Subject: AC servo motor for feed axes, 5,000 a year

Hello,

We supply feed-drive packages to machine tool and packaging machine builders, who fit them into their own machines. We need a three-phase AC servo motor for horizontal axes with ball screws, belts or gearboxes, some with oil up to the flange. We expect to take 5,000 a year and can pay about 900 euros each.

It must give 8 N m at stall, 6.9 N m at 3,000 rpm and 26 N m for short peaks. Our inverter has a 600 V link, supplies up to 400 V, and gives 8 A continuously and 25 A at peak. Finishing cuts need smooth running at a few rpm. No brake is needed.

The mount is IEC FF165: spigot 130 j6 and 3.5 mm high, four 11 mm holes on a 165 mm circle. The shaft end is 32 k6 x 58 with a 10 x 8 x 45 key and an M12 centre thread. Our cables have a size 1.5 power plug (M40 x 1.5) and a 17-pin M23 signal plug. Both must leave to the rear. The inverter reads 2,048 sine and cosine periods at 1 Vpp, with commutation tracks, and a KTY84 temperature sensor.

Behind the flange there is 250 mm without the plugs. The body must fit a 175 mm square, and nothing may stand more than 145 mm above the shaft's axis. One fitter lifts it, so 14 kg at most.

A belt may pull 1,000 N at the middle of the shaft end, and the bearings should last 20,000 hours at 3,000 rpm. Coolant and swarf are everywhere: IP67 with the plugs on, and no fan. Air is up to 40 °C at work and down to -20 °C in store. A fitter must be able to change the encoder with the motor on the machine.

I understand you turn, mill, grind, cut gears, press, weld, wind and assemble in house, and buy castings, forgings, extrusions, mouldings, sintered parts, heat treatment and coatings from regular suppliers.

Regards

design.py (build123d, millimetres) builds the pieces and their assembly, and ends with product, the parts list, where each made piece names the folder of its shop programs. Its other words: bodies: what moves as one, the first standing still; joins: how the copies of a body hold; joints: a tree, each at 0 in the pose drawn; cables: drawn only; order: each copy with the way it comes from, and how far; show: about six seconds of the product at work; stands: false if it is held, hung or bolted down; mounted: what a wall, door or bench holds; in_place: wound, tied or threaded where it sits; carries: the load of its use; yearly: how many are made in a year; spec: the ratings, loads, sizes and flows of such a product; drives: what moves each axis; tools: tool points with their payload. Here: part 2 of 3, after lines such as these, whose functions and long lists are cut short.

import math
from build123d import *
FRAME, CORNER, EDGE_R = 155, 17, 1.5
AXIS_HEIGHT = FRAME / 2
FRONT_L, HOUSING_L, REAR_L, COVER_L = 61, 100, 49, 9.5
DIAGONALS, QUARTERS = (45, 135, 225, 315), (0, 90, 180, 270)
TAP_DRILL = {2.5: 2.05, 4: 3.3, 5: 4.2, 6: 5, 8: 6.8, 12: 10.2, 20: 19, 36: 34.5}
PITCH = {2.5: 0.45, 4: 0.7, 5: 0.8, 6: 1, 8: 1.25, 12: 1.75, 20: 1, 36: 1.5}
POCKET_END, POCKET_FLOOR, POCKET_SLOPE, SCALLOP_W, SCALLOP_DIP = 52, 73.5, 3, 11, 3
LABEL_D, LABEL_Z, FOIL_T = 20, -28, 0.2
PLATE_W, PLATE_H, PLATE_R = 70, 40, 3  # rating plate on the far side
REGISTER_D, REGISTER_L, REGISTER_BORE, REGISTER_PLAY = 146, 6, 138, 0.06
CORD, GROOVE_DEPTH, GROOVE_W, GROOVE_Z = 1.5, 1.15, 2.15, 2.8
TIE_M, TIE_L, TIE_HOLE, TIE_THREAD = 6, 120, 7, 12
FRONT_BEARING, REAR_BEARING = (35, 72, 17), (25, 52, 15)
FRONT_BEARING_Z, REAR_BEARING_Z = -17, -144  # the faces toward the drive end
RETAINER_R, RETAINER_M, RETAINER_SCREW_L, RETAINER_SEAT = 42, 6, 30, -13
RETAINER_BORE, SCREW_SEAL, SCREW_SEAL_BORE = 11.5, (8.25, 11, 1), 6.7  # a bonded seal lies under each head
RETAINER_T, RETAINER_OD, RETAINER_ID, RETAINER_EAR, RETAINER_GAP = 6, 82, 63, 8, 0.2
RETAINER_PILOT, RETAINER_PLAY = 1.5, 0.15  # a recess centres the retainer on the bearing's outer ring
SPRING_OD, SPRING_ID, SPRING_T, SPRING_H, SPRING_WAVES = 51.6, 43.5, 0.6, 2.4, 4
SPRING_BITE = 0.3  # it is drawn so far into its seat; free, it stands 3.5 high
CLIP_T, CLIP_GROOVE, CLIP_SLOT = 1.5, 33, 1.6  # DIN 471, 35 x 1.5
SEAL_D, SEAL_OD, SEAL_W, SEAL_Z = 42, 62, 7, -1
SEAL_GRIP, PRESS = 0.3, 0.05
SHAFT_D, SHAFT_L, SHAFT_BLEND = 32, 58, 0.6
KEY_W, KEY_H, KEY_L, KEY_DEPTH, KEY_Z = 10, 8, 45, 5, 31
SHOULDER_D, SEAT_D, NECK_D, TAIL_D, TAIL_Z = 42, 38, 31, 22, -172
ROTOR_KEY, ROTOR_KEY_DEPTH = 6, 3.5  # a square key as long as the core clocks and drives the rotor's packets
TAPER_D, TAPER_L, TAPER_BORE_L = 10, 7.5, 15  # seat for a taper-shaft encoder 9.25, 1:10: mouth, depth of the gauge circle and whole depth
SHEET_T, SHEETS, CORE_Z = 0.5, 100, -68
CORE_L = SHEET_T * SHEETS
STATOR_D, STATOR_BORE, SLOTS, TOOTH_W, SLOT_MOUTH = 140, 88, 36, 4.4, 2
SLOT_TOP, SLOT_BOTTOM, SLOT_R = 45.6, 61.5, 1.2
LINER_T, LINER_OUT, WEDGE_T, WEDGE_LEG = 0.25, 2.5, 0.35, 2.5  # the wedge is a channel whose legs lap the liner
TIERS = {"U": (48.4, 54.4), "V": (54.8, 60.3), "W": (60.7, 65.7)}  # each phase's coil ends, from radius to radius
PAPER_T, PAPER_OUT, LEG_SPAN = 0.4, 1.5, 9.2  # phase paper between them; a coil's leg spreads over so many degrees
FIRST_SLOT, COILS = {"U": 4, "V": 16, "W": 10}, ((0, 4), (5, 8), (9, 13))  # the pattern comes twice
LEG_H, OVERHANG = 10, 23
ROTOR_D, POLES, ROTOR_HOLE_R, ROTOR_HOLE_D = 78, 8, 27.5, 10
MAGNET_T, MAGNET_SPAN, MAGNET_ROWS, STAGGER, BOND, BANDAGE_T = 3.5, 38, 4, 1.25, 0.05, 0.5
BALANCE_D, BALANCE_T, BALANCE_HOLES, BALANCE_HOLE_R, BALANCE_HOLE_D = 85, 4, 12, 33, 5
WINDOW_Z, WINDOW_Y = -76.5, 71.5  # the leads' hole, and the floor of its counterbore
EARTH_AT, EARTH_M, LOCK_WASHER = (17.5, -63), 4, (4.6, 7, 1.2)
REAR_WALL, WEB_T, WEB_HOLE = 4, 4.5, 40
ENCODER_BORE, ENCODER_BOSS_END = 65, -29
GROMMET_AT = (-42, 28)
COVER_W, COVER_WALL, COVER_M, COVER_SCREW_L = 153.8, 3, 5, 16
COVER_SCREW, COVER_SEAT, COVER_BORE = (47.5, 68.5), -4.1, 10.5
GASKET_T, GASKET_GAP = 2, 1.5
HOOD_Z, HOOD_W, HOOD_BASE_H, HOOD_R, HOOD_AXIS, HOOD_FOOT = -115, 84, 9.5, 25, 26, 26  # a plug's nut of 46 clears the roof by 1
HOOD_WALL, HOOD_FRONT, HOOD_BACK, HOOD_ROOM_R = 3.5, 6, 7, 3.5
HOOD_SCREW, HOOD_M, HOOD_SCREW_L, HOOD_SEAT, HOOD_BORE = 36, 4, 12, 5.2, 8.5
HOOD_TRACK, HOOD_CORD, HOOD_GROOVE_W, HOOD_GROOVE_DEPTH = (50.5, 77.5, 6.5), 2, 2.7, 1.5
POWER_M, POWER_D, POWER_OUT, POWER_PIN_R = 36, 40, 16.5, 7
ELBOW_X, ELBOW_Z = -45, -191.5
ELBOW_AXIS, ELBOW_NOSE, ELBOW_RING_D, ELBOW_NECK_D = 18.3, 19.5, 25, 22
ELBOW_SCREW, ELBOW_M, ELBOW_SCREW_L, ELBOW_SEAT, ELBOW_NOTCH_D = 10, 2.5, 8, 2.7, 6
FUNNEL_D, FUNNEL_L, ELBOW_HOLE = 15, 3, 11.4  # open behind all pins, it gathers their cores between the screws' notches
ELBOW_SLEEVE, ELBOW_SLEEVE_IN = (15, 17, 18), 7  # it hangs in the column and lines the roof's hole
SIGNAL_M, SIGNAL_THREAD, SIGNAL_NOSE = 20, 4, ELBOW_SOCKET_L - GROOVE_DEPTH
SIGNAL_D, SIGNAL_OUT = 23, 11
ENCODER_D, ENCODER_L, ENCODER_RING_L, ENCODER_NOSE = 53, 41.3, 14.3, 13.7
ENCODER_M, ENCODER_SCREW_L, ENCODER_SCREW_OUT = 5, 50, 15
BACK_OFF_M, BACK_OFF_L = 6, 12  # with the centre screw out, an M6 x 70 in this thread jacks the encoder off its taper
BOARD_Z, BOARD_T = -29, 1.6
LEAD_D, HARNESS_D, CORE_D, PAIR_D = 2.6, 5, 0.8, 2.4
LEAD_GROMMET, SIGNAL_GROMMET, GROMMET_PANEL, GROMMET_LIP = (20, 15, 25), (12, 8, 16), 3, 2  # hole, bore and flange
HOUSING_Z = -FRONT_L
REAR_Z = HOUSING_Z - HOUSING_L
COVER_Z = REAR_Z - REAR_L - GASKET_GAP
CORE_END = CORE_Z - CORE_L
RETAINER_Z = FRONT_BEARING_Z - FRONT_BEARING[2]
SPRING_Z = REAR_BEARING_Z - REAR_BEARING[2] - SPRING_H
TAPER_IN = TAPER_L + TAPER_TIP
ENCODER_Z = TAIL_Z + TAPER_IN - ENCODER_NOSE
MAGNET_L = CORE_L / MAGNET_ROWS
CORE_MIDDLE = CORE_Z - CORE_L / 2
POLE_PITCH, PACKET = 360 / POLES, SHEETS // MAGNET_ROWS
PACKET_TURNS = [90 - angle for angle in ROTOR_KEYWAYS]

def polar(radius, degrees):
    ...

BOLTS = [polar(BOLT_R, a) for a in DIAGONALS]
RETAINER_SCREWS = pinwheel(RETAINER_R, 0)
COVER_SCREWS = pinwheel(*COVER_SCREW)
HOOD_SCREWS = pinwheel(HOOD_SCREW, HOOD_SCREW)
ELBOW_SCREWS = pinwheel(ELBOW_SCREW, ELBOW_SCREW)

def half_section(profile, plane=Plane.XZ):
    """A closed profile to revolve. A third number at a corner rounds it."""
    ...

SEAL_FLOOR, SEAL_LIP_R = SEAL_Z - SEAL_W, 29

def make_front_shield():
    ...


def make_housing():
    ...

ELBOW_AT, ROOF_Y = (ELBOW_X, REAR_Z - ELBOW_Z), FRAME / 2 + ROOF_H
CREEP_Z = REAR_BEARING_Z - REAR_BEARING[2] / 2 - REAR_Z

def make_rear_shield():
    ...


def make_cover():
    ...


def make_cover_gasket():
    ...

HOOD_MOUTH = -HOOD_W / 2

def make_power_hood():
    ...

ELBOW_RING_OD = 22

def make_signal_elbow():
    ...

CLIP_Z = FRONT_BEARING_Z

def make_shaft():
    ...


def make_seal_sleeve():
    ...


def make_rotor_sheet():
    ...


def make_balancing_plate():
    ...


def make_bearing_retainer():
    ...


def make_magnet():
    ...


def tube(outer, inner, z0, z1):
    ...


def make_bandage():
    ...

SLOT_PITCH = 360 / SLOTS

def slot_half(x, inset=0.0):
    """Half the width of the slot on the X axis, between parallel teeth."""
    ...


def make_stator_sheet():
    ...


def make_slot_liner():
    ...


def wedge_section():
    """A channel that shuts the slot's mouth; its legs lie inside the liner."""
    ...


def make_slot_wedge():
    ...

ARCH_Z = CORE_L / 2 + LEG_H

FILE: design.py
def coil_side(phase):
    """The 32 turns in one slot, as one bundle that gathers into its tier at both ends. Its 64 wires need 43 mm2; a leg has 46."""
    straight, (inner, outer) = CORE_L / 2 + LINER_OUT + 0.5, TIERS[phase]
    top, bottom = SLOT_TOP + WEDGE_T, SLOT_BOTTOM - 0.9
    in_slot = [(x, side * slot_half(x, LINER_T)) for x, side in ((top, -1), (bottom, -1), (bottom, 1), (top, 1))]
    in_tier = [polar(r, side * LEG_SPAN / 2) for r, side in ((inner + 0.2, -1), (outer - 0.05, -1), (outer - 0.05, 1), (inner + 0.2, 1))]
    rows = [(in_tier, -ARCH_Z), (in_slot, -straight), (in_slot, straight), (in_tier, ARCH_Z)]
    with BuildPart() as side:
        loft([half_section(corners, Plane.XY.offset(z)) for corners, z in rows], ruled=True)
        extrude(wedge_section(), ARCH_Z, both=True, mode=Mode.SUBTRACT)
    return side.part


def coil_end(phase, span):
    """The arch that joins two coil sides, span slots apart."""
    (inner, outer), high, over = TIERS[phase], CORE_L / 2 + OVERHANG, LEG_SPAN / 2 + 0.1
    with BuildPart() as arch:
        section = [(inner, ARCH_Z), (outer, ARCH_Z), (outer, high), (inner, high)]
        revolve(half_section(section, Plane.XZ.rotated((0, 0, -over))), Axis.Z, span * SLOT_PITCH + 2 * over)
        fillet(arch.edges().group_by(Axis.Z)[-1].filter_by(GeomType.LINE), 9)
    return arch.part


def tier_middle(phase):
    return sum(TIERS[phase]) / 2


def phase_slots(phase):
    return [(FIRST_SLOT[phase] + slot + half) % SLOTS for coil in COILS for slot in coil for half in (0, SLOTS // 2)]


def winding(phase):
    """Six coils in series, drawn about the middle of the core."""
    side, arches = coil_side(phase), {span: coil_end(phase, span) for span in {b - a for a, b in COILS}}
    with BuildPart() as coils:
        link, middle = -ARCH_Z - 1, 2 * tier_middle(phase)
        revolve(tube(middle + 2, middle - 2, link - 2, link), Axis.Z)  # sleeved links from coil to coil
        for a, b in COILS:
            with PolarLocations(0, 2, (FIRST_SLOT[phase] + a) * SLOT_PITCH):
                add([arches[b - a], arches[b - a].mirror(Plane.XY), side, side.rotate(Axis.Z, (b - a) * SLOT_PITCH)])
    return coils.part


def make_front_phase_paper():
    """The papers of one coil end: between the tiers, under the arches, and between the legs down to the liners. They are drawn as one"""
    inner, outer, floor = TIERS["U"][0] - 0.1, TIERS["W"][1] + 0.3, ARCH_Z - PAPER_T
    with BuildPart() as paper:
        revolve(tube(2 * outer, 2 * inner, floor, ARCH_Z), Axis.Z)
        for phase in TIERS:
            leg = coil_side(phase)
            with Locations(*[Rot(0, 0, slot * SLOT_PITCH) for slot in phase_slots(phase)]):
                add(leg, mode=Mode.SUBTRACT)
        for phase in "UV":
            revolve(tube(2 * (TIERS[phase][1] + PAPER_T), 2 * TIERS[phase][1], ARCH_Z, CORE_L / 2 + OVERHANG + PAPER_OUT), Axis.Z)
        with BuildSketch(Plane.XY.offset(floor)):
            with PolarLocations((inner + outer) / 2, SLOTS, SLOT_PITCH / 2):
                Rectangle(outer - inner - 0.2, PAPER_T)
        extrude(amount=CORE_L / 2 + LINER_OUT / 2 - floor)
    return paper.part


def make_rear_phase_paper():
    with BuildPart() as paper:
        add(make_front_phase_paper())
        mirror(about=Plane.XY, mode=Mode.REPLACE)
    return paper.part


def make_winding_u():
    return winding("U")


def make_winding_v():
    return winding("V")


def make_winding_w():
    return winding("W")


# ---------------------------------------------------------------- labels
def make_red_label():
    with BuildPart() as label:
        Cylinder(LABEL_D / 2, FOIL_T, align=(Align.CENTER, Align.CENTER, Align.MIN))
    return label.part


def make_rating_plate():
    with BuildPart() as plate:
        with BuildSketch():
            RectangleRounded(PLATE_W, PLATE_H, PLATE_R)
        extrude(amount=FOIL_T)
    return plate.part


# ---------------------------------------------------------------- bought parts
def make_cap_screw(size, length):
    """ISO 4762."""
    head, socket = {2.5: (4.5, 2), 4: (7, 3), 5: (8.5, 4), 6: (10, 5)}[size]
    with BuildPart() as screw:
        revolve(half_section([(0, -length), (size / 2 - 0.5, -length), (size / 2, 0.5 - length), (size / 2, 0), (head / 2, 0), (head / 2, 0.9 * size), (0.45 * head, size), (0, size)]), Axis.Z)
        with BuildSketch(Plane.XY.offset(size)):
            RegularPolygon(socket / 2, 6, major_radius=False)
        extrude(amount=-0.55 * size, mode=Mode.SUBTRACT)
    return screw.part


def make_elbow_screw():
    """ISO 7045, M2.5."""
    with BuildPart() as screw:
        revolve(half_section([(0, -ELBOW_SCREW_L), (0.95, -ELBOW_SCREW_L), (ELBOW_M / 2, 0.3 - ELBOW_SCREW_L), (ELBOW_M / 2, 0), (2.5, 0), (2.5, 2.1, 1.2), (0, 2.1)]), Axis.Z)
        with BuildSketch(Plane.XY.offset(2.1)):
            Rectangle(2.8, 0.6)
            Rectangle(0.6, 2.8)
        extrude(amount=-1.2, mode=Mode.SUBTRACT)
    return screw.part


def make_o_ring(bore, cord):
    with BuildPart() as ring:
        Torus((bore + cord) / 2, cord / 2)
    return ring.part


def make_hood_gasket():
    """An O-ring, as it lies in the housing's groove."""
    with BuildSketch() as track:
        RectangleRounded(*HOOD_TRACK)
    way = track.sketch.wire()
    with BuildPart() as ring:
        with BuildSketch(Plane(way @ 0, z_dir=way % 0)):
            Circle(HOOD_CORD / 2)
        sweep(path=way)
    return ring.part


def ball_track(bore, outside):
    """Radius of the ball circle, and of a ball."""
    return (bore + outside) / 4, 0.15 * (outside - bore)


def make_inner_ring(bore, outside, width):
    """With its nine balls and their cage."""
    track, ball = ball_track(bore, outside)
    r, land = bore / 2, track - 0.6 * ball
    with BuildPart() as ring:
        revolve(half_section([(r, 0, 1), (land, 0), (land, width), (r, width, 1)]), Axis.Z)
        revolve(tube(2 * track + 0.6 * ball, 2 * track - 0.6 * ball, width / 2 - 0.8, width / 2 + 0.8), Axis.Z)
        with Locations((0, 0, width / 2)), PolarLocations(track, 9, 20):
            Sphere(ball, rotation=(0, 90, 0))
    return ring.part


def make_outer_ring(bore, outside, width):
    """With its raceway and both shields."""
    track, ball = ball_track(bore, outside)
    r, land, lip = outside / 2, track + 0.6 * ball, track - 0.6 * ball + 0.2
    with BuildPart() as ring:
        revolve(half_section([(r, 0, 1), (r, width, 1), (land + 0.8, width), (land + 0.8, width - 0.5), (lip, width - 0.5), (lip, width - 1), (land, width - 1),
                              (land, 1), (lip, 1), (lip, 0.5), (land + 0.8, 0.5), (land + 0.8, 0)]), Axis.Z)
        with Locations((0, 0, width / 2)):
            Torus(track, ball + 0.02, mode=Mode.SUBTRACT)
    return ring.part


def make_wave_spring():
    wave = (SPRING_H + SPRING_BITE - SPRING_T) / 2
    rims = [Edge.make_spline([(*polar(d / 2, a), wave + wave * math.cos(math.radians(SPRING_WAVES * a))) for a in range(0, 360, 9)], periodic=True) for d in (SPRING_ID, SPRING_OD)]
    with BuildPart() as spring:
        extrude(Face.make_surface_from_curves(*rims), amount=SPRING_T, dir=(0, 0, 1))
    return spring.part


def make_circlip():
    inner, back, lug, gap = CLIP_GROOVE / 2, 3.9, 5.6, 5
    with BuildPart() as clip:
        with BuildSketch() as flat:
            with Locations((0, 0.2 * back)):
                Circle(inner + 0.8 * back)
            with Locations((-gap, -0.6 * inner), (gap, -0.6 * inner)):
                Rectangle(gap, inner + lug, align=(Align.CENTER, Align.MAX))
            Circle(inner + lug, mode=Mode.INTERSECT)
            Circle(inner, mode=Mode.SUBTRACT)
            Rectangle(gap, inner + 2 * lug, align=(Align.CENTER, Align.MAX), mode=Mode.SUBTRACT)
            fillet(flat.vertices(), 0.15 * back)
            with Locations((-gap, -inner - 2.5), (gap, -inner - 2.5)):
                Circle(1.25, mode=Mode.SUBTRACT)
        extrude(amount=CLIP_T)
    return clip.part


GARTER_R, GARTER_Z, GARTER_D = SEAL_D / 2 + 2.9, SEAL_W - 1.2, 1.6


def make_lip_seal():
    """Its open side, with the spring, faces the driven machine."""
    r, out, w = SEAL_D / 2, (SEAL_OD + SEAL_GRIP) / 2, SEAL_W
    with BuildPart() as seal:
        revolve(half_section([(out - 0.7, 0), (out, 0.7), (out, w - 0.5), (out - 0.5, w), (out - 2.4, w), (out - 2.8, 2), (r + 2.1, 2), (r + 1.8, 3), (r + 2.1, 4),
                              (r + 2.1, w - 0.4), (r + 1.7, w), (r + 0.9, w), (r - SEAL_GRIP, w - 2), (r + 1.2, 2), (r + 1.5, 0)]), Axis.Z)
    return seal.part


def make_garter_spring():
    with BuildPart() as spring:
        with Locations((0, 0, GARTER_Z)):
            Torus(GARTER_R, GARTER_D / 2)
    return spring.part


def make_key(width, height, length):
    """DIN 6885 A."""
    with BuildPart() as key:
        with BuildSketch():
            SlotOverall(length, width, rotation=90)
        extrude(amount=height)
        chamfer(key.edges().filter_by(Plane.XY), width / 20)
    return key.part


def crests(radius, pitch, z0, count):
    """The ridges of a coupling thread, toward -Z."""
    return [point for k in range(count) for point in ((radius - 0.55 * pitch, z0 - k * pitch), (radius, z0 - (k + 0.4) * pitch), (radius, z0 - (k + 0.6) * pitch))]


POWER_INSERT_D, POWER_IN, POWER_FLOOR = 32, 12, 4
POWER_PINS = {"U": (POWER_PIN_R, 0), "V": (0, POWER_PIN_R), "W": (-POWER_PIN_R, 0), "PE": (0, -POWER_PIN_R)}
BRAKE_PINS = [(7.3, 8), (-7.3, 8)]
POWER_PIN_D, BRAKE_PIN_D, POWER_PIN_TIP, POWER_PIN_END = 3.6, 2, -11, 16
COLLAR_H, COLLAR_L = 0.3, 2  # collars latch the pins in their insert, and the insert in its shell
CROWN_Z, CROWN_L, CROWN_SLOTS, INSERT_KEY = HOOD_BACK + 1, 2.5, 8, 3  # the insert's lug takes whichever slot in the shell's end stands on top


def collar(d, z):
    return tube(d + 2 * COLLAR_H, d - COLLAR_H, z, z + COLLAR_L)


def make_pin(d, tip, end, latch):
    with BuildPart() as pin:
        revolve(half_section([(0, tip), (d / 2, tip, 0.4 * d), (d / 2, end), (0, end)]), Axis.Z)
        revolve(collar(d, latch), Axis.Z)
    return pin.part


def make_power_pin(d):
    return make_pin(d, POWER_PIN_TIP, POWER_PIN_END, POWER_FLOOR + 3)


def make_power_shell():
    """Z is 0 at the hood's face; the plug comes from -Z."""
    r, bore = POWER_D / 2, POWER_INSERT_D / 2
    with BuildPart() as shell:
        revolve(half_section([(bore + 0.4, CROWN_Z + CROWN_L), (bore + 1, CROWN_Z + CROWN_L), (bore + 1, CROWN_Z), (POWER_M / 2, CROWN_Z - 0.6), (POWER_M / 2, 0),
                              (r - 1.1, 0), (r - 1.1, -GROOVE_DEPTH), (r + 1, -GROOVE_DEPTH),
                              (r + 1, 0), (r + 1.8, 0), (r + 1.8, -1.6), (r + 1.3, -2), (r - 1.3, -2), (r - 1.3, -4.4), (r, -4.4), (r, -6), *crests(r, 1.5, -6.5, 6),
                              (r - 0.7, -POWER_OUT + 0.6), (r - 1.1, -POWER_OUT), (r - 2, -POWER_OUT), (r - 2.3, 0.5 - POWER_OUT), (r - 2.3, -10), (bore, -10), (bore, CROWN_Z + 1)]), Axis.Z)
        revolve(collar(POWER_INSERT_D, POWER_FLOOR), Axis.Z, mode=Mode.SUBTRACT)
        with BuildSketch(Plane.XY.offset(CROWN_Z)):
            with PolarLocations(bore, CROWN_SLOTS):
                Rectangle(4, INSERT_KEY + 0.1)
        extrude(amount=CROWN_L, mode=Mode.SUBTRACT)
    return shell.part


def make_power_insert():
    """It is the plug on the stator's leads, and latches into the shell from inside the hood."""
    with BuildPart() as insert:
        revolve(half_section([(0, POWER_IN), (POWER_INSERT_D / 2, POWER_IN), (POWER_INSERT_D / 2, -12.6), (POWER_INSERT_D / 2 - 0.4, -13), (14.4, -13), (14.4, POWER_FLOOR), (0, POWER_FLOOR)]), Axis.Z)
        with BuildSketch(Plane.XY.offset(POWER_FLOOR)):  # keys
            with Locations(*[Location(polar(13.6, a), a) for a in (90, -25, -155)]):
                RectangleRounded(3, 3, 0.6)
        extrude(amount=-POWER_FLOOR - 12)
        revolve(collar(POWER_INSERT_D, POWER_FLOOR), Axis.Z)
        with BuildSketch(Plane.XY.offset(CROWN_Z)):
            with Locations((0, POWER_INSERT_D / 2)):
                Rectangle(INSERT_KEY, 2)
        extrude(amount=POWER_IN - CROWN_Z)
        with Locations(*POWER_PINS.values()):
            add(make_power_pin(POWER_PIN_D), mode=Mode.SUBTRACT)
        with Locations(*BRAKE_PINS):
            add(make_power_pin(BRAKE_PIN_D), mode=Mode.SUBTRACT)
    return insert.part


SIGNAL_INSERT_D, SIGNAL_FLOOR, SIGNAL_BACK, SIGNAL_LATCH, SIGNAL_PIN_D = 17, -3.5, 1.5, -2.5, 1
SIGNAL_PINS = [polar(6.3, 90 + k * 360 / 11) for k in range(11)] + [polar(3.2, 90 + k * 72) for k in range(5)] + [(0, 0)]


def make_signal_pin():
    """Its crimp lies inside the insert."""
    return make_pin(SIGNAL_PIN_D, 1.5 - SIGNAL_OUT, SIGNAL_BACK, SIGNAL_LATCH)


def signal_key(play=0.0):
    """It keeps the insert from turning in its shell, in line with the coding notch."""
    with BuildPart() as key:
        with BuildSketch(Plane.XY.offset(SIGNAL_FLOOR)):
            with Locations((SIGNAL_INSERT_D / 2, 0)):
                Rectangle(1.6 + play, 1.6 + play)
        extrude(amount=-SIGNAL_FLOOR)
    return key.part


def make_signal_shell():
    """It screws into the elbow, and its nose presses an O-ring on the socket's floor."""
    r, bore, nose, run_out = SIGNAL_D / 2, SIGNAL_INSERT_D / 2, TAP_DRILL[SIGNAL_M] / 2 - 0.1, SIGNAL_THREAD - 0.5
    with BuildPart() as shell:
        revolve(half_section([(bore, SIGNAL_BACK), (FUNNEL_D / 2, SIGNAL_BACK), (FUNNEL_D / 2, SIGNAL_NOSE), (nose, SIGNAL_NOSE), (nose, run_out), (SIGNAL_M / 2, run_out - 0.4),
                              (SIGNAL_M / 2, 0), (r, 0), (r, -2.2), *crests(r, 1, -2.6, 7),
                              (r - 0.5, 1 - SIGNAL_OUT), (r - 0.9, -SIGNAL_OUT), (r - 1.6, -SIGNAL_OUT), (r - 1.8, 0.4 - SIGNAL_OUT), (r - 1.8, SIGNAL_FLOOR), (bore, SIGNAL_FLOOR)]), Axis.Z)
        revolve(collar(SIGNAL_INSERT_D, SIGNAL_LATCH), Axis.Z, mode=Mode.SUBTRACT)
        add(signal_key(0.1), mode=Mode.SUBTRACT)
        with Locations((r - 1.2, 0, -SIGNAL_OUT)):  # coding notch
            Box(2, 1.6, 2.4, mode=Mode.SUBTRACT)
    return shell.part


def make_signal_insert():
    """It is wired outside the shell, and latches into it from the plug's side."""
    with BuildPart() as insert:
        with BuildSketch(Plane.XY.offset(SIGNAL_FLOOR)):
            Circle(SIGNAL_INSERT_D / 2)
        extrude(amount=SIGNAL_BACK - SIGNAL_FLOOR)
        revolve(collar(SIGNAL_INSERT_D, SIGNAL_LATCH), Axis.Z)
        add(signal_key())
        with Locations(*SIGNAL_PINS):
            add(make_signal_pin(), mode=Mode.SUBTRACT)
    return insert.part


SOCKET_R, SOCKET_H, SOCKET_DEPTH = ENCODER_D / 2 - 3, 5.5, 5
HARNESS_SOCKET, SENSOR_SOCKET = (180, 16), (135, 5)  # angle and width
SOCKET_Z = BOARD_Z - BOARD_T - SOCKET_H / 2
ENCODER_SEAT = ENCODER_NOSE + ENCODER_SCREW_OUT - ENCODER_SCREW_L


RING_T, RING_SPREAD, RING_LUG, RING_SCREW_M, RING_SCREW_L = 0.8, 0.06, 4.6, 2.5, 12
RING_SCREW_Y = ENCODER_BORE / 2 - 3.2


def make_encoder_body():
    """Z is 0 at the face toward the motor."""
    r, ring = ENCODER_D / 2, ENCODER_BORE / 2 - RING_T
    with BuildPart() as body:
        revolve(half_section([(7.05, 0), (r, 0), (r, BOARD_Z), (r - 3, BOARD_Z), (r - 3, -12), (14, -12), (14, -21), (7.05, -21)]), Axis.Z)
        for angle in DIAGONALS:  # leaves that carry the ring: stiff in torsion, soft along the shaft
            revolve(half_section([(r - 1, -1), (ring + RING_SPREAD / 2, -1), (ring + RING_SPREAD / 2, -1.6), (r - 1, -1.6)], Plane.XZ.rotated((0, 0, angle - 15))), Axis.Z, 30)
        with Locations((0, RING_SCREW_Y, -ENCODER_RING_L / 2)):  # wedge in the ring's slit
            Box(RING_LUG, RING_LUG + 1.6, ENCODER_RING_L - 2)
        with Locations((0, RING_SCREW_Y - 2.5, -ENCODER_RING_L / 2)):
            Box(RING_LUG - 1, 3, ENCODER_RING_L - 2)
        with Locations((0, RING_SCREW_Y)):
            Hole(RING_SCREW_M / 2, ENCODER_RING_L)
    return body.part


def make_encoder_ring():
    """The slit ring, drawn spread against its bore."""
    outer = ENCODER_BORE + RING_SPREAD
    with BuildPart() as ring:
        revolve(tube(outer, outer - 2 * RING_T, -ENCODER_RING_L, 0), Axis.Z)
        with Locations((0, outer / 2)):
            Box(RING_LUG, 4, 3 * ENCODER_RING_L, mode=Mode.SUBTRACT)
    return ring.part


def make_encoder_shaft():
    """With the glass code disc, and the back-off thread in its nose."""
    thread, bore, end = BACK_OFF_M / 2, BACK_OFF_M / 2 + 0.2, ENCODER_NOSE - BACK_OFF_L
    with BuildPart() as shaft:
        revolve(half_section([(thread, ENCODER_NOSE), (TAPER_D / 2 - TAPER_IN / 20, ENCODER_NOSE), (TAPER_D / 2, ENCODER_NOSE - TAPER_IN), (TAPER_D / 2, 1), (7, 1), (7, -22), (12, -22), (12, -24),
                              (20, -24), (20, -25), (7, -25), (7, ENCODER_SEAT - 7), (4.6, ENCODER_SEAT - 7), (4.6, ENCODER_SEAT), (bore, ENCODER_SEAT), (bore, end), (thread, end)]), Axis.Z)
    return shaft.part


def make_encoder_board():
    with BuildPart() as board:
        revolve(tube(ENCODER_D - 3, 17, BOARD_Z - BOARD_T, BOARD_Z), Axis.Z)
        with BuildSketch(Plane.XY.offset(BOARD_Z - BOARD_T)):  # scanning chip, amplifiers and line drivers
            with Locations((16.5, 0)):
                Rectangle(9, 9)
            with Locations(*[Location(polar(17, a), a) for a in (55, 100, -55, -100)]):
                Rectangle(5, 8)
        extrude(amount=-1.5)
        for angle, width in (HARNESS_SOCKET, SENSOR_SOCKET):  # keyed sockets, 16 and 2 ways
            with Locations(Location((*polar(SOCKET_R, angle), SOCKET_Z), angle)):
                Box(SOCKET_DEPTH + 2, width + 2, SOCKET_H, align=(Align.MAX, Align.CENTER, Align.CENTER))
                Box(SOCKET_DEPTH, width, SOCKET_H - 1.5, align=(Align.MAX, Align.CENTER, Align.CENTER), mode=Mode.SUBTRACT)
    return board.part


def make_encoder_cap():
    r = ENCODER_D / 2
    with BuildPart() as cap:
        revolve(half_section([(r - 1.3, BOARD_Z), (r, BOARD_Z), (r, -ENCODER_L, 2), (5, -ENCODER_L), (5, 1.3 - ENCODER_L), (r - 1.3, 1.3 - ENCODER_L, 1)]), Axis.Z)
        for angle, width in (HARNESS_SOCKET, SENSOR_SOCKET):
            with Locations(Location((*polar(r, angle), SOCKET_Z), angle)):
                Box(12, width + 4, SOCKET_H + 1, mode=Mode.SUBTRACT)
    return cap.part


PLUG_L = 12


def make_board_plug(width):
    """Its nose lies on the origin, and its leads leave along +X."""
    with BuildPart() as plug:
        Box(PLUG_L, width + PRESS, SOCKET_H - 1.5 + PRESS, align=(Align.MIN, Align.CENTER, Align.CENTER))
        chamfer(plug.edges().group_by(Axis.X)[0], 0.4)
    return plug.part


def make_grommet(hole, bore, flange):
    """Z is 0 on the panel's outer face."""
    r, out, under = hole / 2, flange / 2, -GROMMET_PANEL
    with BuildPart() as grommet:
        revolve(half_section([(bore / 2, GROMMET_LIP, 0.4), (out, GROMMET_LIP, 0.8), (out, 0, 0.8), (r, 0), (r, under), (out, under, 0.8), (out, under - GROMMET_LIP, 0.8),
                              (bore / 2, under - GROMMET_LIP, 0.4)]), Axis.Z)
    return grommet.part


def make_ring(bore, outside, height):
    with BuildPart() as ring:
        revolve(tube(outside, bore, 0, height), Axis.Z)
    return ring.part


def make_screw_seal_lip():
    r, w, high, proud = SCREW_SEAL_BORE / 2, SCREW_SEAL[0] / 2, SCREW_SEAL[2], 0.15
    with BuildPart() as lip:
        revolve(half_section([(r, 0.3 * high), (r + 0.2, -proud), (r + 0.4, -proud), (w, 0), (w, high), (r + 0.4, high + proud), (r + 0.2, high + proud), (r, 0.7 * high)]), Axis.Z)
    return lip.part


def make_lock_washer():
    _, outside, height = LOCK_WASHER
    with BuildPart() as washer:
        add(make_ring(*LOCK_WASHER))
        with Locations(Location((outside / 2, 0, height / 2), (30, 0, 0))):
            Box(outside / 2, 0.25, 4 * height, mode=Mode.SUBTRACT)
    return washer.part


LUG_T, LUG_L, LUG_BARREL = 0.75, 11, 3.3


def make_earth_terminal():
    with BuildPart() as terminal:
        with BuildSketch():
            Circle(4)
            Rectangle(2.8, 7, align=(Align.CENTER, Align.MAX))
            Circle(2.15, mode=Mode.SUBTRACT)
        extrude(amount=LUG_T)
        with BuildSketch(Plane.XZ.offset(6.2)):
            with Locations((0, LUG_BARREL / 2)):
                Circle(LUG_BARREL / 2)
                Circle(LUG_BARREL / 2 - LUG_T, mode=Mode.SUBTRACT)
        extrude(amount=LUG_L - 6.2)
    return terminal.part


def make_sleeve(d, length):
    """A sleeved part that is laced to the coil ends, lying along Y with a flat on z = 0."""
    with BuildPart() as sleeve:
        Box(d, length, d, align=(Align.CENTER, Align.CENTER, Align.MAX))
        fillet(sleeve.edges().filter_by(Axis.Y), 0.35 * d)
    return sleeve.part


# ---------------------------------------------------------------- places
MOTOR = Plane((0, 0, AXIS_HEIGHT), (0, 1, 0), (1, 0, 0)).location  # the shaft lies along the product's x
UP, BACK = Rot(-90, 0, 0), Rot(180, 0, 0)  # a screw's head looks up, or to the rear
HOOD_Y, ELBOW_Y = FRAME / 2, ROOF_Y
POWER_AT = (0, HOOD_Y + HOOD_AXIS, HOOD_Z + HOOD_MOUTH)
SIGNAL_AT = (ELBOW_X, ELBOW_Y + ELBOW_AXIS, ELBOW_Z - ELBOW_NOSE)
EARTH_Z, COILS_END = HOUSING_Z + EARTH_AT[1], CORE_END - OVERHANG
PLUG_R, PLUG_Z = SOCKET_R - SOCKET_DEPTH, ENCODER_Z + SOCKET_Z

SQUEEZE = (GASKET_T - GASKET_GAP) / 2
SENSOR_ANGLE, SENSOR_D, SENSOR_L = 165, 3, 12
STAR_ANGLE, STAR_D, STAR_L = 270, 4.5, 12
SENSOR_R, STAR_R = tier_middle("W"), tier_middle("V") - 0.2


def at(z, x=0.0, y=0.0, turn=0.0):
    return MOTOR * Pos(x, y, z) * Rot(0, 0, turn)


if __name__ == "__main__":
    stator_sheet, rotor_sheet, liner, wedge, magnet = make_stator_sheet(), make_rotor_sheet(), make_slot_liner(), make_slot_wedge(), make_magnet()
    plate, body_ring = make_balancing_plate(), make_o_ring(REGISTER_D - 2 * GROOVE_DEPTH - 0.2, CORD)
    tie_screw, retainer_screw = make_cap_screw(TIE_M, TIE_L), make_cap_screw(RETAINER_M, RETAINER_SCREW_L)
    cover_screw, hood_screw, elbow_screw = make_cap_screw(COVER_M, COVER_SCREW_L), make_cap_screw(HOOD_M, HOOD_SCREW_L), make_elbow_screw()
    power_pin, brake_pin, signal_pin = make_power_pin(POWER_PIN_D), make_power_pin(BRAKE_PIN_D), make_signal_pin()
    screw_seal, screw_seal_lip = make_ring(*SCREW_SEAL), make_screw_seal_lip()
    power, signal = MOTOR * Pos(POWER_AT), MOTOR * Pos(SIGNAL_AT)
    assembly = Compound(children=[
        at(0) * make_front_shield(),  # Front shield-1
        at(HOUSING_Z) * make_housing(),  # Housing-1
        at(REAR_Z) * make_rear_shield(),  # Rear shield-1
        at(COVER_Z) * make_cover(),  # Cover-1
        at(COVER_Z - SQUEEZE) * make_cover_gasket(),  # Cover gasket-1
        *[at(COVER_Z + COVER_SEAT, x, y) * BACK * cover_screw for x, y in COVER_SCREWS],  # Cover screw
        *[at(-POCKET_END, x, y) * tie_screw for x, y in BOLTS],  # Tie screw
        *[at(z) * body_ring for z in (HOUSING_Z - GROOVE_Z, REAR_Z + GROOVE_Z)],  # Body O-ring
        *[at(CORE_END + k * SHEET_T) * stator_sheet for k in range(SHEETS)],  # Stator sheet
        *[at(CORE_MIDDLE, turn=k * SLOT_PITCH) * liner for k in range(SLOTS)],  # Slot liner
        *[at(CORE_MIDDLE, turn=k * SLOT_PITCH) * wedge for k in range(SLOTS)],  # Slot wedge
        at(CORE_MIDDLE) * make_winding_u(),  # Winding U-1
        at(CORE_MIDDLE) * make_winding_v(),  # Winding V-1
        at(CORE_MIDDLE) * make_winding_w(),  # Winding W-1
        at(CORE_MIDDLE) * make_front_phase_paper(),  # Front phase paper-1
        at(CORE_MIDDLE) * make_rear_phase_paper(),  # Rear phase paper-1
        at(COILS_END, *polar(SENSOR_R, SENSOR_ANGLE), SENSOR_ANGLE) * make_sleeve(SENSOR_D, SENSOR_L),  # Temperature sensor-1
        at(COILS_END, *polar(STAR_R, STAR_ANGLE), STAR_ANGLE) * make_sleeve(STAR_D, STAR_L),  # Star point crimp-1
        at(0) * make_shaft(),  # Shaft-1
        at(KEY_Z, 0, SHAFT_D / 2 - KEY_DEPTH) * UP * make_key(KEY_W, KEY_H, KEY_L),  # Key-1
        at(CORE_MIDDLE, 0, SEAT_D / 2 - ROTOR_KEY_DEPTH) * UP * make_key(ROTOR_KEY, ROTOR_KEY, CORE_L),  # Rotor key-1
        at(0) * make_seal_sleeve(),  # Seal sleeve-1
        *[at(CORE_Z - (k + 1) * SHEET_T, turn=PACKET_TURNS[k // PACKET]) * rotor_sheet for k in range(SHEETS)],  # Rotor sheet
        *[at(z) * plate for z in (CORE_Z, CORE_END - BALANCE_T)],  # Balancing plate
        *[at(CORE_Z - (row + 1) * MAGNET_L, turn=turn % POLE_PITCH + pole * POLE_PITCH) * magnet for row, turn in enumerate(PACKET_TURNS) for pole in range(POLES)],  # Magnet
        at(CORE_END) * make_bandage(),  # Bandage-1
        at(RETAINER_Z) * make_inner_ring(*FRONT_BEARING),  # Front bearing inner ring-1
        at(RETAINER_Z) * make_outer_ring(*FRONT_BEARING),  # Front bearing outer ring-1
        at(SPRING_Z + SPRING_H) * make_inner_ring(*REAR_BEARING),  # Rear bearing inner ring-1
        at(SPRING_Z + SPRING_H) * make_outer_ring(*REAR_BEARING),  # Rear bearing outer ring-1
        at(REAR_Z + CREEP_Z) * make_o_ring(REAR_BEARING[1], CORD),  # Bearing O-ring-1
        at(CLIP_Z) * make_circlip(),  # Circlip-1
        at(SPRING_Z - SPRING_BITE) * make_wave_spring(),  # Wave spring-1
        at(RETAINER_Z + RETAINER_PILOT - RETAINER_T) * make_bearing_retainer(),  # Bearing retainer-1
        *[at(RETAINER_SEAT, x, y) * screw_seal for x, y in RETAINER_SCREWS],  # Screw seal ring
        *[at(RETAINER_SEAT, x, y) * screw_seal_lip for x, y in RETAINER_SCREWS],  # Screw seal lip
        *[at(RETAINER_SEAT + SCREW_SEAL[2], x, y) * retainer_screw for x, y in RETAINER_SCREWS],  # Retainer screw
        at(SEAL_FLOOR) * make_lip_seal(),  # Lip seal-1
        at(SEAL_FLOOR) * make_garter_spring(),  # Lip seal spring-1
        at(HOOD_Z, 0, HOOD_Y) * make_power_hood(),  # Power hood-1
        at(HOOD_Z, 0, HOOD_Y - HOOD_GROOVE_DEPTH / 2) * UP * make_hood_gasket(),  # Hood gasket-1
        *[at(HOOD_Z + z, x, HOOD_Y + HOOD_SEAT) * UP * hood_screw for x, z in HOOD_SCREWS],  # Hood screw
        power * make_power_shell(),  # Power receptacle shell-1
        power * make_power_insert(),  # Power receptacle insert-1
        *[power * Pos(x, y) * power_pin for x, y in POWER_PINS.values()],  # Power pin
        *[power * Pos(x, y) * brake_pin for x, y in BRAKE_PINS],  # Spare pin
        power * Pos(0, 0, -3.2) * make_o_ring(POWER_D - 2.6, 2),  # Plug O-ring-1
        power * Pos(0, 0, -GROOVE_DEPTH / 2) * make_o_ring(POWER_D - 1.6, CORD),  # Receptacle O-ring-1
        at(EARTH_Z, EARTH_AT[0], FRAME / 2) * UP * make_earth_terminal(),  # Earth terminal-1
        at(EARTH_Z, EARTH_AT[0], FRAME / 2 + LUG_T) * UP * make_lock_washer(),  # Earth lock washer-1
        at(EARTH_Z, EARTH_AT[0], FRAME / 2 + LUG_T + LOCK_WASHER[2]) * UP * make_cap_screw(EARTH_M, 8),  # Earth screw-1
        at(HOUSING_Z + WINDOW_Z, 0, WINDOW_Y) * UP * make_grommet(*LEAD_GROMMET),  # Lead grommet-1
        at(ELBOW_Z, ELBOW_X, ELBOW_Y) * make_signal_elbow(),  # Signal elbow-1
        at(ELBOW_Z, ELBOW_X, ELBOW_Y + GROOVE_DEPTH / 2) * UP * make_o_ring(ELBOW_RING_OD - 2 * CORD, CORD),  # Elbow O-ring-1
        *[at(ELBOW_Z + z, ELBOW_X + x, ELBOW_Y + ELBOW_SEAT) * UP * elbow_screw for x, z in ELBOW_SCREWS],  # Elbow screw
        at(ELBOW_Z, ELBOW_X, ELBOW_Y + ELBOW_SLEEVE_IN - ELBOW_SLEEVE[2]) * UP * make_ring(*ELBOW_SLEEVE),  # Elbow sleeve-1
        signal * Pos(0, 0, SIGNAL_NOSE + GROOVE_DEPTH / 2) * make_o_ring(TAP_DRILL[SIGNAL_M] - 2 * CORD, CORD),  # Signal O-ring-1
        signal * make_signal_shell(),  # Signal receptacle shell-1
        signal * make_signal_insert(),  # Signal receptacle insert-1
        *[signal * Pos(x, y) * signal_pin for x, y in SIGNAL_PINS],  # Signal pin
        at(ENCODER_Z) * make_encoder_body(),  # Encoder body-1
        at(ENCODER_Z) * make_encoder_ring(),  # Encoder clamp ring-1
        at(ENCODER_Z + 1 - ENCODER_RING_L, 0, RING_SCREW_Y) * BACK * make_cap_screw(RING_SCREW_M, RING_SCREW_L),  # Encoder ring screw-1
        at(ENCODER_Z) * make_encoder_shaft(),  # Encoder shaft-1
        at(ENCODER_Z) * make_encoder_board(),  # Encoder board-1
        at(ENCODER_Z) * make_encoder_cap(),  # Encoder cap-1
        at(ENCODER_Z + ENCODER_SEAT) * BACK * make_cap_screw(ENCODER_M, ENCODER_SCREW_L),  # Encoder screw-1
        at(PLUG_Z, turn=HARNESS_SOCKET[0]) * Pos(PLUG_R, 0, 0) * make_board_plug(HARNESS_SOCKET[1]),  # Encoder plug-1
        at(PLUG_Z, turn=SENSOR_SOCKET[0]) * Pos(PLUG_R, 0, 0) * make_board_plug(SENSOR_SOCKET[1]),  # Sensor plug-1
        at(REAR_Z - WEB_T + GROMMET_PANEL, *GROMMET_AT) * make_grommet(*SIGNAL_GROMMET),  # Signal grommet-1
        at(LABEL_Z, 0, FRAME / 2) * UP * make_red_label(),  # Red label-1
        at(HOUSING_Z - HOUSING_L / 2, FRAME / 2) * Rot(0, 90, 0) * make_rating_plate(),  # Rating plate-1
    ])


# ---------------------------------------------------------------- wiring
LEAD_Z, PIN_Z = COILS_END - LEAD_D / 2, POWER_AT[2] + POWER_PIN_END
FORWARD, REARWARD, UPWARD = (0, 0, 1), (0, 0, -1), (0, 1, 0)


def cable(d, finish, *way):
    """way: points and directions in the pieces' axes."""
    return {"d": d, "finish": finish, "through": [["frame", [z, x, y + AXIS_HEIGHT], [w, u, v]] for (x, y, z), (u, v, w) in way]}


def on_coil(phase, angle, sense):
    """Where a lead leaves the back of a coil end, along it."""
    return (*polar(tier_middle(phase), angle), LEAD_Z), (*polar(sense, angle + 90), 0)


def phase_lead(phase, finish, angle, sense, loop_z):
    """Up through the grommet, forward under the hood and back to its pin."""
    x, low, high = POWER_PINS[phase][0], FRAME / 2 + 5, POWER_AT[1] + POWER_PINS[phase][1]
    return cable(LEAD_D, finish, on_coil(phase, angle, sense), ((x / 2, WINDOW_Y - 1.5, LEAD_Z), UPWARD), ((0.8 * x, low, LEAD_Z + 11), FORWARD), ((x, low, loop_z), FORWARD),
                 ((x, (low + high) / 2, loop_z + (high - low) / 2), UPWARD), ((x, high, loop_z), REARWARD), ((x, high, PIN_Z), REARWARD))


def star_lead(phase, angle, sense):
    return cable(LEAD_D - 0.6, "cream plastic", on_coil(phase, angle, sense), ((-sense * STAR_L / 2, -STAR_R, COILS_END - STAR_D / 2), (sense, 0, 0)))


JACKET_Y, GATHERED = SIGNAL_AT[1] - 8, 0.32  # where the harness's jacket ends, and the size of its bundle against the pins' pattern


def signal_core(x, y):
    """From the jacket's end round the elbow's corner, and out through the funnel to its pin."""
    u, v, (_, axis, nose) = GATHERED * x, GATHERED * y, SIGNAL_AT
    return cable(CORE_D, "white plastic", ((ELBOW_X + u, JACKET_Y, ELBOW_Z + v), UPWARD), ((ELBOW_X + u, axis + v, ELBOW_Z + JACKET_Y - axis), REARWARD),
                 ((ELBOW_X + x, axis + y, nose + SIGNAL_BACK), REARWARD))


def behind_plug(socket, sense):
    """Where a plug's leads leave it, or enter."""
    return (*polar(PLUG_R + PLUG_L, socket[0]), PLUG_Z), (*polar(sense, socket[0]), 0)


LUG_Y, EARTH_PIN_Y, EARTH_LOOP_Z = FRAME / 2 + LUG_BARREL / 2, POWER_AT[1] + POWER_PINS["PE"][1], HOOD_Z + 12
SENSOR_END = Vector(*polar(SENSOR_R, SENSOR_ANGLE), COILS_END - SENSOR_D / 2) + Vector(*polar(SENSOR_L / 2, SENSOR_ANGLE - 90), 0)
CABLES = [
    phase_lead("U", "black plastic", 60, 1, HOOD_Z - 6),
    phase_lead("V", "brown plastic", 103, -1, HOOD_Z + 16),
    phase_lead("W", "grey plastic", 116, -1, HOOD_Z - 6),
    star_lead("U", 240, 1), star_lead("V", 225, 1), star_lead("W", 300, -1),
    cable(LEAD_D, "green plastic", ((EARTH_AT[0], LUG_Y, EARTH_Z + LUG_L), FORWARD), ((EARTH_AT[0], LUG_Y, EARTH_LOOP_Z), FORWARD),
          ((EARTH_AT[0] / 2, (LUG_Y + EARTH_PIN_Y) / 2, EARTH_LOOP_Z + 12), (-1, 1, 0)), ((0, EARTH_PIN_Y, EARTH_LOOP_Z), REARWARD), ((0, EARTH_PIN_Y, PIN_Z), REARWARD)),
    cable(HARNESS_D, "grey plastic", behind_plug(HARNESS_SOCKET, 1), ((ELBOW_X, 14.5, PLUG_Z), UPWARD), ((ELBOW_X + 5.5, 43, ELBOW_Z - 7), (0, 1, 0.45)),
          ((ELBOW_X, FRAME / 2 - 8, ELBOW_Z), UPWARD), ((ELBOW_X, JACKET_Y, ELBOW_Z), UPWARD)),
    *[signal_core(x, y) for x, y in SIGNAL_PINS[:-1]],
    cable(PAIR_D, "yellow plastic", (tuple(SENSOR_END), (*polar(1, SENSOR_ANGLE - 90), 0)), ((*GROMMET_AT, REAR_Z + 3), REARWARD), ((*GROMMET_AT, REAR_Z - 8), REARWARD),
          ((*polar(PLUG_R + PLUG_L + 13, SENSOR_SOCKET[0]), PLUG_Z + 13), REARWARD), behind_plug(SENSOR_SOCKET, -1)),
]


# ---------------------------------------------------------------- product
def copies(name, count):
    return [f"{name}-{k + 1}" for k in range(count)]


def put(names, way, travel):
    return {"put": [names] if isinstance(names, str) else names, "from": way, "travel": travel}


def made(folder, material, finish, **more):
    return {"folder": folder, "material": material, "finish": finish, **more}


def bought(name, material, finish, grams, **more):
    return {"bought": name, "material": material, "finish": finish, "grams": grams, **more}


def thread(male, size, start, end):
    return {"male": male, "d": size, "pitch": PITCH[size], "from": start, "to": end}


PAINT, PLATING = "#3b3d44 paint", "#a3a596 steel"
FRONT, REAR, ABOVE = [1, 0, 0], [-1, 0, 0], [0, 0, 1]
STATOR_SHEETS, ROTOR_SHEETS, MAGNETS = copies("Stator sheet", SHEETS), copies("Rotor sheet", SHEETS), copies("Magnet", POLES * MAGNET_ROWS)
LINERS, WEDGES = copies("Slot liner", SLOTS), copies("Slot wedge", SLOTS)
PACKETS = [ROTOR_SHEETS[k:k + PACKET] for k in range(0, SHEETS, PACKET)]
POWER_SHELL = ["Power receptacle shell-1", "Plug O-ring-1", "Receptacle O-ring-1"]
POWER_INSERT = ["Power receptacle insert-1", *copies("Power pin", 4), *copies("Spare pin", 2)]
SIGNAL_INSERT = ["Signal receptacle insert-1", *copies("Signal pin", len(SIGNAL_PINS))]
ENCODER_UNIT = ["Encoder body-1", "Encoder clamp ring-1", "Encoder shaft-1", "Encoder board-1", "Encoder cap-1"]
WIRE = "enamelled copper wire 2 x 0.75, class 200, six coils of 32 turns, impregnated, phase "
POWER = "power receptacle shell size 1.5, M40 x 1.5, IP67"
POWER_CONTACTS = "snap-in insert for a power receptacle size 1.5, with 6 crimp pins, 630 V 36 A"
SIGNAL = "signal receptacle shell M23 x 1, IP67"
SIGNAL_CONTACTS = "snap-in insert for a signal receptacle M23, with 17 crimp pins, 50 V 3 A"
PAPER = "phase insulation tape, aramid-polyester laminate 0.4, class H, cut from the roll for one coil end"
ENCODER = ("optical sin/cos encoder, 2048 periods, 1 Vpp, reference and commutation tracks, 5 V 0.13 A, 15000 rpm, "
           "taper shaft with M6 back-off thread, expanding ring 65, socket for a temperature sensor")
BEARING_6207 = "deep groove ball bearing 6207-2Z C3, 35 x 72 x 17"
BEARING_6205 = "deep groove ball bearing 6205-2Z C3, 25 x 52 x 15"
BONDED_SEAL = "bonded seal M6, 6.7 x 11 x 1, FKM, 400 bar"
LIP_SEAL = "rotary shaft seal 42 x 62 x 7, type A, FKM"  # fitted with grease on its lip and behind it; on a gearbox the oil wets it

product = {
    "name": "AC servo motor, frame 155, 8 N m, 3000 rpm",
    "yearly": 5000,
    "pieces": {
        "Front shield": made("front_shield", "aluminium A356", PAINT),
        "Housing": made("housing", "aluminium 6063-T6", PAINT),
        "Rear shield": made("rear_shield", "aluminium A380", PAINT),
        "Cover": made("cover", "aluminium A380", PAINT),
        "Power hood": made("power_hood", "aluminium A380", PAINT, threads=[thread(False, POWER_M, [0, HOOD_AXIS, HOOD_MOUTH], [0, HOOD_AXIS, HOOD_MOUTH + HOOD_BACK])]),
        "Signal elbow": made("signal_elbow", "zinc", PAINT, threads=[thread(False, SIGNAL_M, [0, ELBOW_AXIS, -ELBOW_NOSE], [0, ELBOW_AXIS, SIGNAL_THREAD - ELBOW_NOSE])]),
        "Shaft": made("shaft", "steel C45", "bright steel"),
        "Seal sleeve": made("seal_sleeve", "bearing steel 100Cr6", "bright steel"),
        "Stator sheet": made("stator_sheet", "electrical steel M400-50A", "grey steel"),
        "Rotor sheet": made("rotor_sheet", "electrical steel M400-50A", "grey steel"),
        "Balancing plate": made("balancing_plate", "aluminium 5052-H32", "aluminium"),
        "Bearing retainer": made("bearing_retainer", "structural steel S355", "zinc steel"),
        "Cover gasket": made("cover_gasket", "rubber FKM", "black rubber"),
        "Red label": made("red_label", "PET", "#d22a2a plastic"),
        "Rating plate": made("rating_plate", "PET", "#b9bcc0 plastic"),
        # only the wire is bought: the maker winds, laces and impregnates the coils, each drawn as one bundle
        "Winding U": bought(WIRE + "U", "copper", "copper", 380),
        "Winding V": bought(WIRE + "V", "copper", "copper", 400),
        "Winding W": bought(WIRE + "W", "copper", "copper", 420),
        "Slot liner": bought("slot liner, aramid paper 0.25, creased", "aramid paper", "cream plastic", 0.5),
        "Slot wedge": bought("slot closure, aramid paper 0.35, formed to a channel, class H", "aramid paper", "white plastic", 0.15),
        "Front phase paper": bought(PAPER, "aramid paper tape", "cream plastic", 8, flexible=True),
        "Rear phase paper": bought(PAPER, "aramid paper tape", "cream plastic", 8, flexible=True),
        "Temperature sensor": bought("temperature sensor KTY84-130 in a sleeve, 2 mA", "plastic", "black plastic", 0.5),
        "Star point crimp": bought("insulated crimp splice 4 mm2, 600 V", "copper", "cream plastic", 1),
        "Magnet": bought("NdFeB arc magnet N38UH, 3.5 x 12.4, 38 degrees, radially oriented, supplied unmagnetised, nickel plated", "neodymium", "nickel", 8.8),
        "Bandage": bought("glass-fibre banding tape with epoxy, two layers", "glass fibre tape", "#c9c39a plastic", 13),
        "Front bearing inner ring": bought(BEARING_6207, "bearing steel", "bright steel", 145),
        "Front bearing outer ring": bought(BEARING_6207, "bearing steel", "bright steel", 145),
        "Rear bearing inner ring": bought(BEARING_6205, "bearing steel", "bright steel", 64),
        "Rear bearing outer ring": bought(BEARING_6205, "bearing steel", "bright steel", 66),
        "Circlip": bought("shaft circlip DIN 471 35 x 1.5, groove 33 x 1.6", "spring steel", "blackened spring steel", 4.1),
        "Wave spring": bought("wave spring washer for bearing 6205, 51.6 x 43.5 x 0.6, four waves, 3.5 free, 200 N at 2.4", "spring steel", "bright steel", 2.85, flexible=True),
        "Lip seal": bought(LIP_SEAL, "rubber FKM", "#4a2226 rubber", 24),
        "Lip seal spring": bought(LIP_SEAL, "stainless steel", "bright steel", 1),
        "Key": bought("parallel key DIN6885 A 10 x 8 x 45, steel C45", "steel C45", "grey steel", 27),
        "Rotor key": bought("parallel key DIN6885 A 6 x 6 x 50, steel C45", "steel C45", "grey steel", 13.7),
        # the housing runs at 110 C, so all static seals are FKM
        "Body O-ring": {"bought": "ORING 143.5x1.5", "material": "rubber FKM"},
        "Bearing O-ring": {"bought": "ORING 52x1.5", "material": "rubber FKM"},
        "Elbow O-ring": {"bought": "ORING 19x1.5", "material": "rubber FKM"},
        "Signal O-ring": {"bought": "ORING 16x1.5", "material": "rubber FKM"},
        "Hood gasket": bought("O-ring 76 x 2, FKM 70", "rubber FKM", "black rubber", 1.4),
        "Screw seal ring": bought(BONDED_SEAL, "zinc steel", "zinc steel", 0.32),
        "Screw seal lip": bought(BONDED_SEAL, "rubber FKM", "black rubber", 0.03),
        "Earth lock washer": bought("spring lock washer M4, DIN 7980, square section, 4.1 x 7 x 1.2", "zinc steel", "zinc steel", 0.19),
        # The cap screws are class 8.8. All screws but the earth screw go in with thread-locking adhesive.
        # Tie and encoder screws take 5 N m, the cover's 4.5, the retainer's 3, the hood's 2 and the M2.5 0.5.
        # The receptacles' shells are driven home by a chuck on their coupling threads, with 20 and 8 N m.
        "Tie screw": {"bought": f"ISO4762 M{TIE_M}x{TIE_L}", "finish": PAINT},
        "Retainer screw": {"bought": f"ISO4762 M{RETAINER_M}x{RETAINER_SCREW_L}", "finish": "#b5a672 steel"},
        "Cover screw": {"bought": f"ISO4762 M{COVER_M}x{COVER_SCREW_L}", "finish": PAINT},
        "Hood screw": {"bought": f"ISO4762 M{HOOD_M}x{HOOD_SCREW_L}", "finish": PAINT},
        "Elbow screw": {"bought": f"ISO7045 M{ELBOW_M}x{ELBOW_SCREW_L}", "finish": PAINT},
        "Earth screw": {"bought": f"ISO4762 M{EARTH_M}x8"},
        "Encoder screw": {"bought": f"ISO4762 M{ENCODER_M}x{ENCODER_SCREW_L}"},
        "Earth terminal": bought("crimp ring terminal M4, 0.5-1.5 mm2", "copper, tinned", "tin", 0.56),
        "Lead grommet": bought("silicone rubber grommet for a 20 mm hole, 20 x 15, 3 mm panel, 180 C", "silicone", "black rubber", 2, flexible=True),
        "Signal grommet": bought("silicone rubber grommet for a 12 mm hole, 12 x 8, 3 mm panel, 180 C", "silicone", "black rubber", 1, flexible=True),
        "Elbow sleeve": bought("silicone insulating sleeve 15 x 1, cut 18 long, 180 C", "silicone", "black rubber", 1),
        "Power receptacle shell": bought(POWER, "brass", PLATING, 64, threads=[thread(True, POWER_M, [0, 0, 0], [0, 0, CROWN_Z])]),
        "Power receptacle insert": bought(POWER_CONTACTS, "PA6", "#1560b8 plastic", 12),
        "Power pin": bought(POWER_CONTACTS, "brass", "gold", 2.3),
        "Spare pin": bought(POWER_CONTACTS, "brass", "gold", 0.7),
        "Plug O-ring": bought(POWER, "rubber FKM", "black rubber", 0.7),  # it seals in the nut of the customer's plug
        "Receptacle O-ring": bought(POWER, "rubber FKM", "black rubber", 0.4),
        "Signal receptacle shell": bought(SIGNAL, "brass", PLATING, 14, threads=[thread(True, SIGNAL_M, [0, 0, 0], [0, 0, SIGNAL_THREAD - 0.5])]),
        "Signal receptacle insert": bought(SIGNAL_CONTACTS, "PBT", "black plastic", 1.5),
        "Signal pin": bought(SIGNAL_CONTACTS, "brass", "gold", 0.1),
        "Encoder body": bought(ENCODER, "aluminium", "aluminium", 140, threads=[thread(False, RING_SCREW_M, [0, RING_SCREW_Y, 1 - ENCODER_RING_L], [0, RING_SCREW_Y, -1])]),
        "Encoder clamp ring": bought(ENCODER, "spring steel", "bright steel", 18, flexible=True),
        "Encoder ring screw": {"bought": f"ISO4762 M{RING_SCREW_M}x{RING_SCREW_L}"},
        "Encoder shaft": bought(ENCODER, "stainless steel", "bright steel", 50, threads=[thread(False, BACK_OFF_M, [0, 0, ENCODER_NOSE - BACK_OFF_L], [0, 0, ENCODER_NOSE])]),
        "Encoder board": bought(ENCODER, "FR4", "green plastic", 12),
        "Encoder cap": bought(ENCODER, "zinc", "grey plastic", 28),
        "Encoder plug": bought("keyed board plug, 16 ways, 1 A", "PBT", "white plastic", 1.5),
        "Sensor plug": bought("keyed board plug, 2 ways, 1 A", "PBT", "white plastic", 0.3),  # 6.5 over its corners, it passes the grommet
    },
    "bodies": {
        "frame": ["Housing-1"],
        "rotor": ["Shaft-1", "Key-1", "Rotor key-1", "Seal sleeve-1", "Circlip-1", "Bandage-1", "Front bearing inner ring-1", "Rear bearing inner ring-1", "Encoder shaft-1", "Encoder screw-1",
                  *copies("Balancing plate", 2), *ROTOR_SHEETS, *MAGNETS],
    },
    "joins": [
        *[[a, b, "weld"] for a, b in zip(STATOR_SHEETS, STATOR_SHEETS[1:])],
        *[[sheet, "Housing-1", "press"] for sheet in STATOR_SHEETS],  # shrunk in, which brings the front register to its size
        *[[a, b, "weld"] for packet in PACKETS for a, b in zip(packet, packet[1:])],
        *[[liner, STATOR_SHEETS[SHEETS // 2], "glue"] for liner in LINERS],
        *[[wedge, liner, "glue"] for wedge, liner in zip(WEDGES, LINERS)],
        *[[f"Winding {phase}-1", LINERS[slot], "glue"] for phase, slot in FIRST_SLOT.items()],
        ["Front phase paper-1", "Winding V-1", "glue"], ["Rear phase paper-1", "Winding V-1", "glue"],
        ["Temperature sensor-1", "Winding W-1", "glue"], ["Star point crimp-1", "Winding V-1", "glue"],
        *[[part, "Shaft-1", "press"] for part in (*ROTOR_SHEETS, *copies("Balancing plate", 2), "Seal sleeve-1", "Key-1", "Rotor key-1", "Front bearing inner ring-1", "Rear bearing inner ring-1")],
        *[[magnet, PACKETS[k // POLES][PACKET // 2], "glue"] for k, magnet in enumerate(MAGNETS)],
        ["Bandage-1", "Magnet-1", "glue"],
        ["Circlip-1", "Shaft-1", "snap"],
        ["Lead grommet-1", "Housing-1", "snap"], ["Signal grommet-1", "Rear shield-1", "snap"],
        ["Lip seal-1", "Front shield-1", "press"],
        # high-strength thread locker for 180 C keeps the shells in when a plug is undone: it holds 100 and 20 N m
        ["Power receptacle shell-1", "Power hood-1", "glue"], ["Signal receptacle shell-1", "Signal elbow-1", "glue"],
        ["Power receptacle insert-1", "Power receptacle shell-1", "snap"], ["Signal receptacle insert-1", "Signal receptacle shell-1", "snap"],
        ["Elbow sleeve-1", "Signal elbow-1", "press"],
        ["Encoder clamp ring-1", "Rear shield-1", "clamp"],
        *[[plug, "Encoder board-1", "press"] for plug in ("Encoder plug-1", "Sensor plug-1")],  # held by the friction of their contacts, and pulled off by hand
        ["Red label-1", "Front shield-1", "glue"], ["Rating plate-1", "Housing-1", "glue"],
    ],
    "joints": [{"name": "shaft", "type": "hinge", "on": "frame", "moves": "rotor", "at": [FRONT_BEARING_Z, 0, AXIS_HEIGHT], "axis": FRONT}],
    # 192 turns a phase at 1 mWb a pole give 1.55 N m/A cold and 1.4 warm: 8 N m at stall with 5.8 A.
    # Iron losses and friction leave 6.9 N m at 3,000 rpm with 5.6 A, and saturation 26 N m at 22 A.
    "drives": [{"joint": "shaft", "by": [STATOR_SHEETS[SHEETS // 2], ROTOR_SHEETS[SHEETS // 2]], "rated": 6.9, "peak": 26, "speed": 3000 * 6, "brake": False}],
    "tools": [{"on": "Shaft-1", "at": [SHAFT_L / 2, 0, AXIS_HEIGHT], "payload_kg": 100}],
    # Power: inverter, up to 400 V three-phase, 5.6 A rated and 22 A peak -> pins U, V, W (36 A) -> three leads of 1.5 mm2 -> the phases -> star point.
    # Earth: pin PE -> lead of 1.5 mm2 -> ring terminal, screwed to bare metal of the housing. The two thin pins are for a brake, which this motor lacks.
    # Encoder: the inverter's encoder input, 5 V 0.13 A -> signal pins -> shielded harness, 14 of its 16 cores -> keyed plug on the encoder's board.
    # Temperature: the same input, 2 mA -> two signal pins -> the other two cores -> across the encoder's board -> keyed plug -> twisted pair -> sensor on the coil ends.
    # Hood, elbow and cover are earthed through their screws and the masked faces under them.
    # Fuses, overload trip, stop button and safe torque-off belong to the inverter, which stands in its own cabinet.
    "cables": CABLES,
    "order": [
        {"put": ["Housing-1"]},
        {"group": "stator", "steps": [
            {"put": STATOR_SHEETS[:1]},
            *[put(sheet, FRONT, 5) for sheet in STATOR_SHEETS[1:]],
            put(LINERS, FRONT, 60),
            {"put": ["Winding W-1"], "in_place": "wound"},
            *[{"put": [paper], "in_place": "wound"} for paper in ("Front phase paper-1", "Rear phase paper-1")],  # laid in tier by tier, and laced with the coils
            *[{"put": [f"Winding {phase}-1"], "in_place": "wound"} for phase in "VU"],
            put(WEDGES, FRONT, 80),
            put(["Temperature sensor-1", "Star point crimp-1"], REAR, 10)]},
        put("@stator", FRONT, 90),  # into the housing at 150 C, against its shoulder, with the leads near their hole
        put("Lead grommet-1", ABOVE, 15),
        {"group": "rotor", "steps": [
            {"put": ["Shaft-1"]},
            put("Balancing plate-1", REAR, 110),
            put("Rotor key-1", ABOVE, 15),
            *[step for k, packet in enumerate(PACKETS, 1) for step in (
                {"group": f"packet {k}", "steps": [{"put": packet[:1]}, *[put(sheet, REAR, 5) for sheet in packet[1:]]]},
                put(f"@packet {k}", REAR, 110))],  # welded, warmed to 200 C and pushed on in one stroke
            put("Balancing plate-2", REAR, 110),
            *[put(MAGNETS[k::2 * POLES], [0, *polar(1, (k + 0.5) * POLE_PITCH)], 15) for k in range(2 * POLES)],
            {"put": ["Bandage-1"], "in_place": "wound"},
            # The cured rotor is magnetised by one pulse in an eight-pole fixture that is clocked on the keyway:
            # north and south face outward by turns. Each pole is checked, then the rotor is balanced.
            put(["Rear bearing inner ring-1", "Rear bearing outer ring-1"], REAR, 30),
            {"group": "front end", "steps": [
                {"put": ["Front shield-1"]},
                put("Body O-ring-1", REAR, 10),
                put(["Front bearing inner ring-1", "Front bearing outer ring-1"], REAR, 55),
                put("Bearing retainer-1", REAR, 40),
                *[put(list(seal), FRONT, 20) for seal in zip(copies("Screw seal ring", 4), copies("Screw seal lip", 4))],
                put(copies("Retainer screw", 4), FRONT, 50)]},
            put("@front end", FRONT, 130),  # the press bears on the inner ring, through the seal's bore
            put("Circlip-1", FRONT, 80),
            put("Seal sleeve-1", FRONT, 75)]},
        put("@rotor", FRONT, 130),
        {"group": "rear end", "steps": [{"put": ["Rear shield-1"]}, put("Body O-ring-2", FRONT, 20), put("Signal grommet-1", FRONT, 25), put("Wave spring-1", FRONT, 25), put("Bearing O-ring-1", FRONT, 15)]},
        put("@rear end", REAR, 35),  # with the sensor's plug led through its grommet
        put(copies("Tie screw", 4), FRONT, 180),
        put(["Lip seal-1", "Lip seal spring-1"], FRONT, 70),
        put("Earth terminal-1", ABOVE, 10),
        put("Earth lock washer-1", ABOVE, 10),
        put("Earth screw-1", ABOVE, 15),
        put("Hood gasket-1", ABOVE, 10),
        # The shell is screwed in empty. The pins, crimped on the leads, are latched into their insert, and that is plugged in under the tilted hood.
        {"group": "hood", "steps": [{"put": ["Power hood-1"]}, put(POWER_SHELL, REAR, 20), {"put": POWER_INSERT, "path": [[30, 0, 0], [0, 0, -50]]}]},
        put("@hood", ABOVE, 20),
        put(copies("Hood screw", 4), ABOVE, 55),
        put(ENCODER_UNIT, REAR, 55),
        put("Encoder screw-1", REAR, 70),
        put("Encoder ring screw-1", REAR, 45),
        put("Elbow O-ring-1", ABOVE, 10),
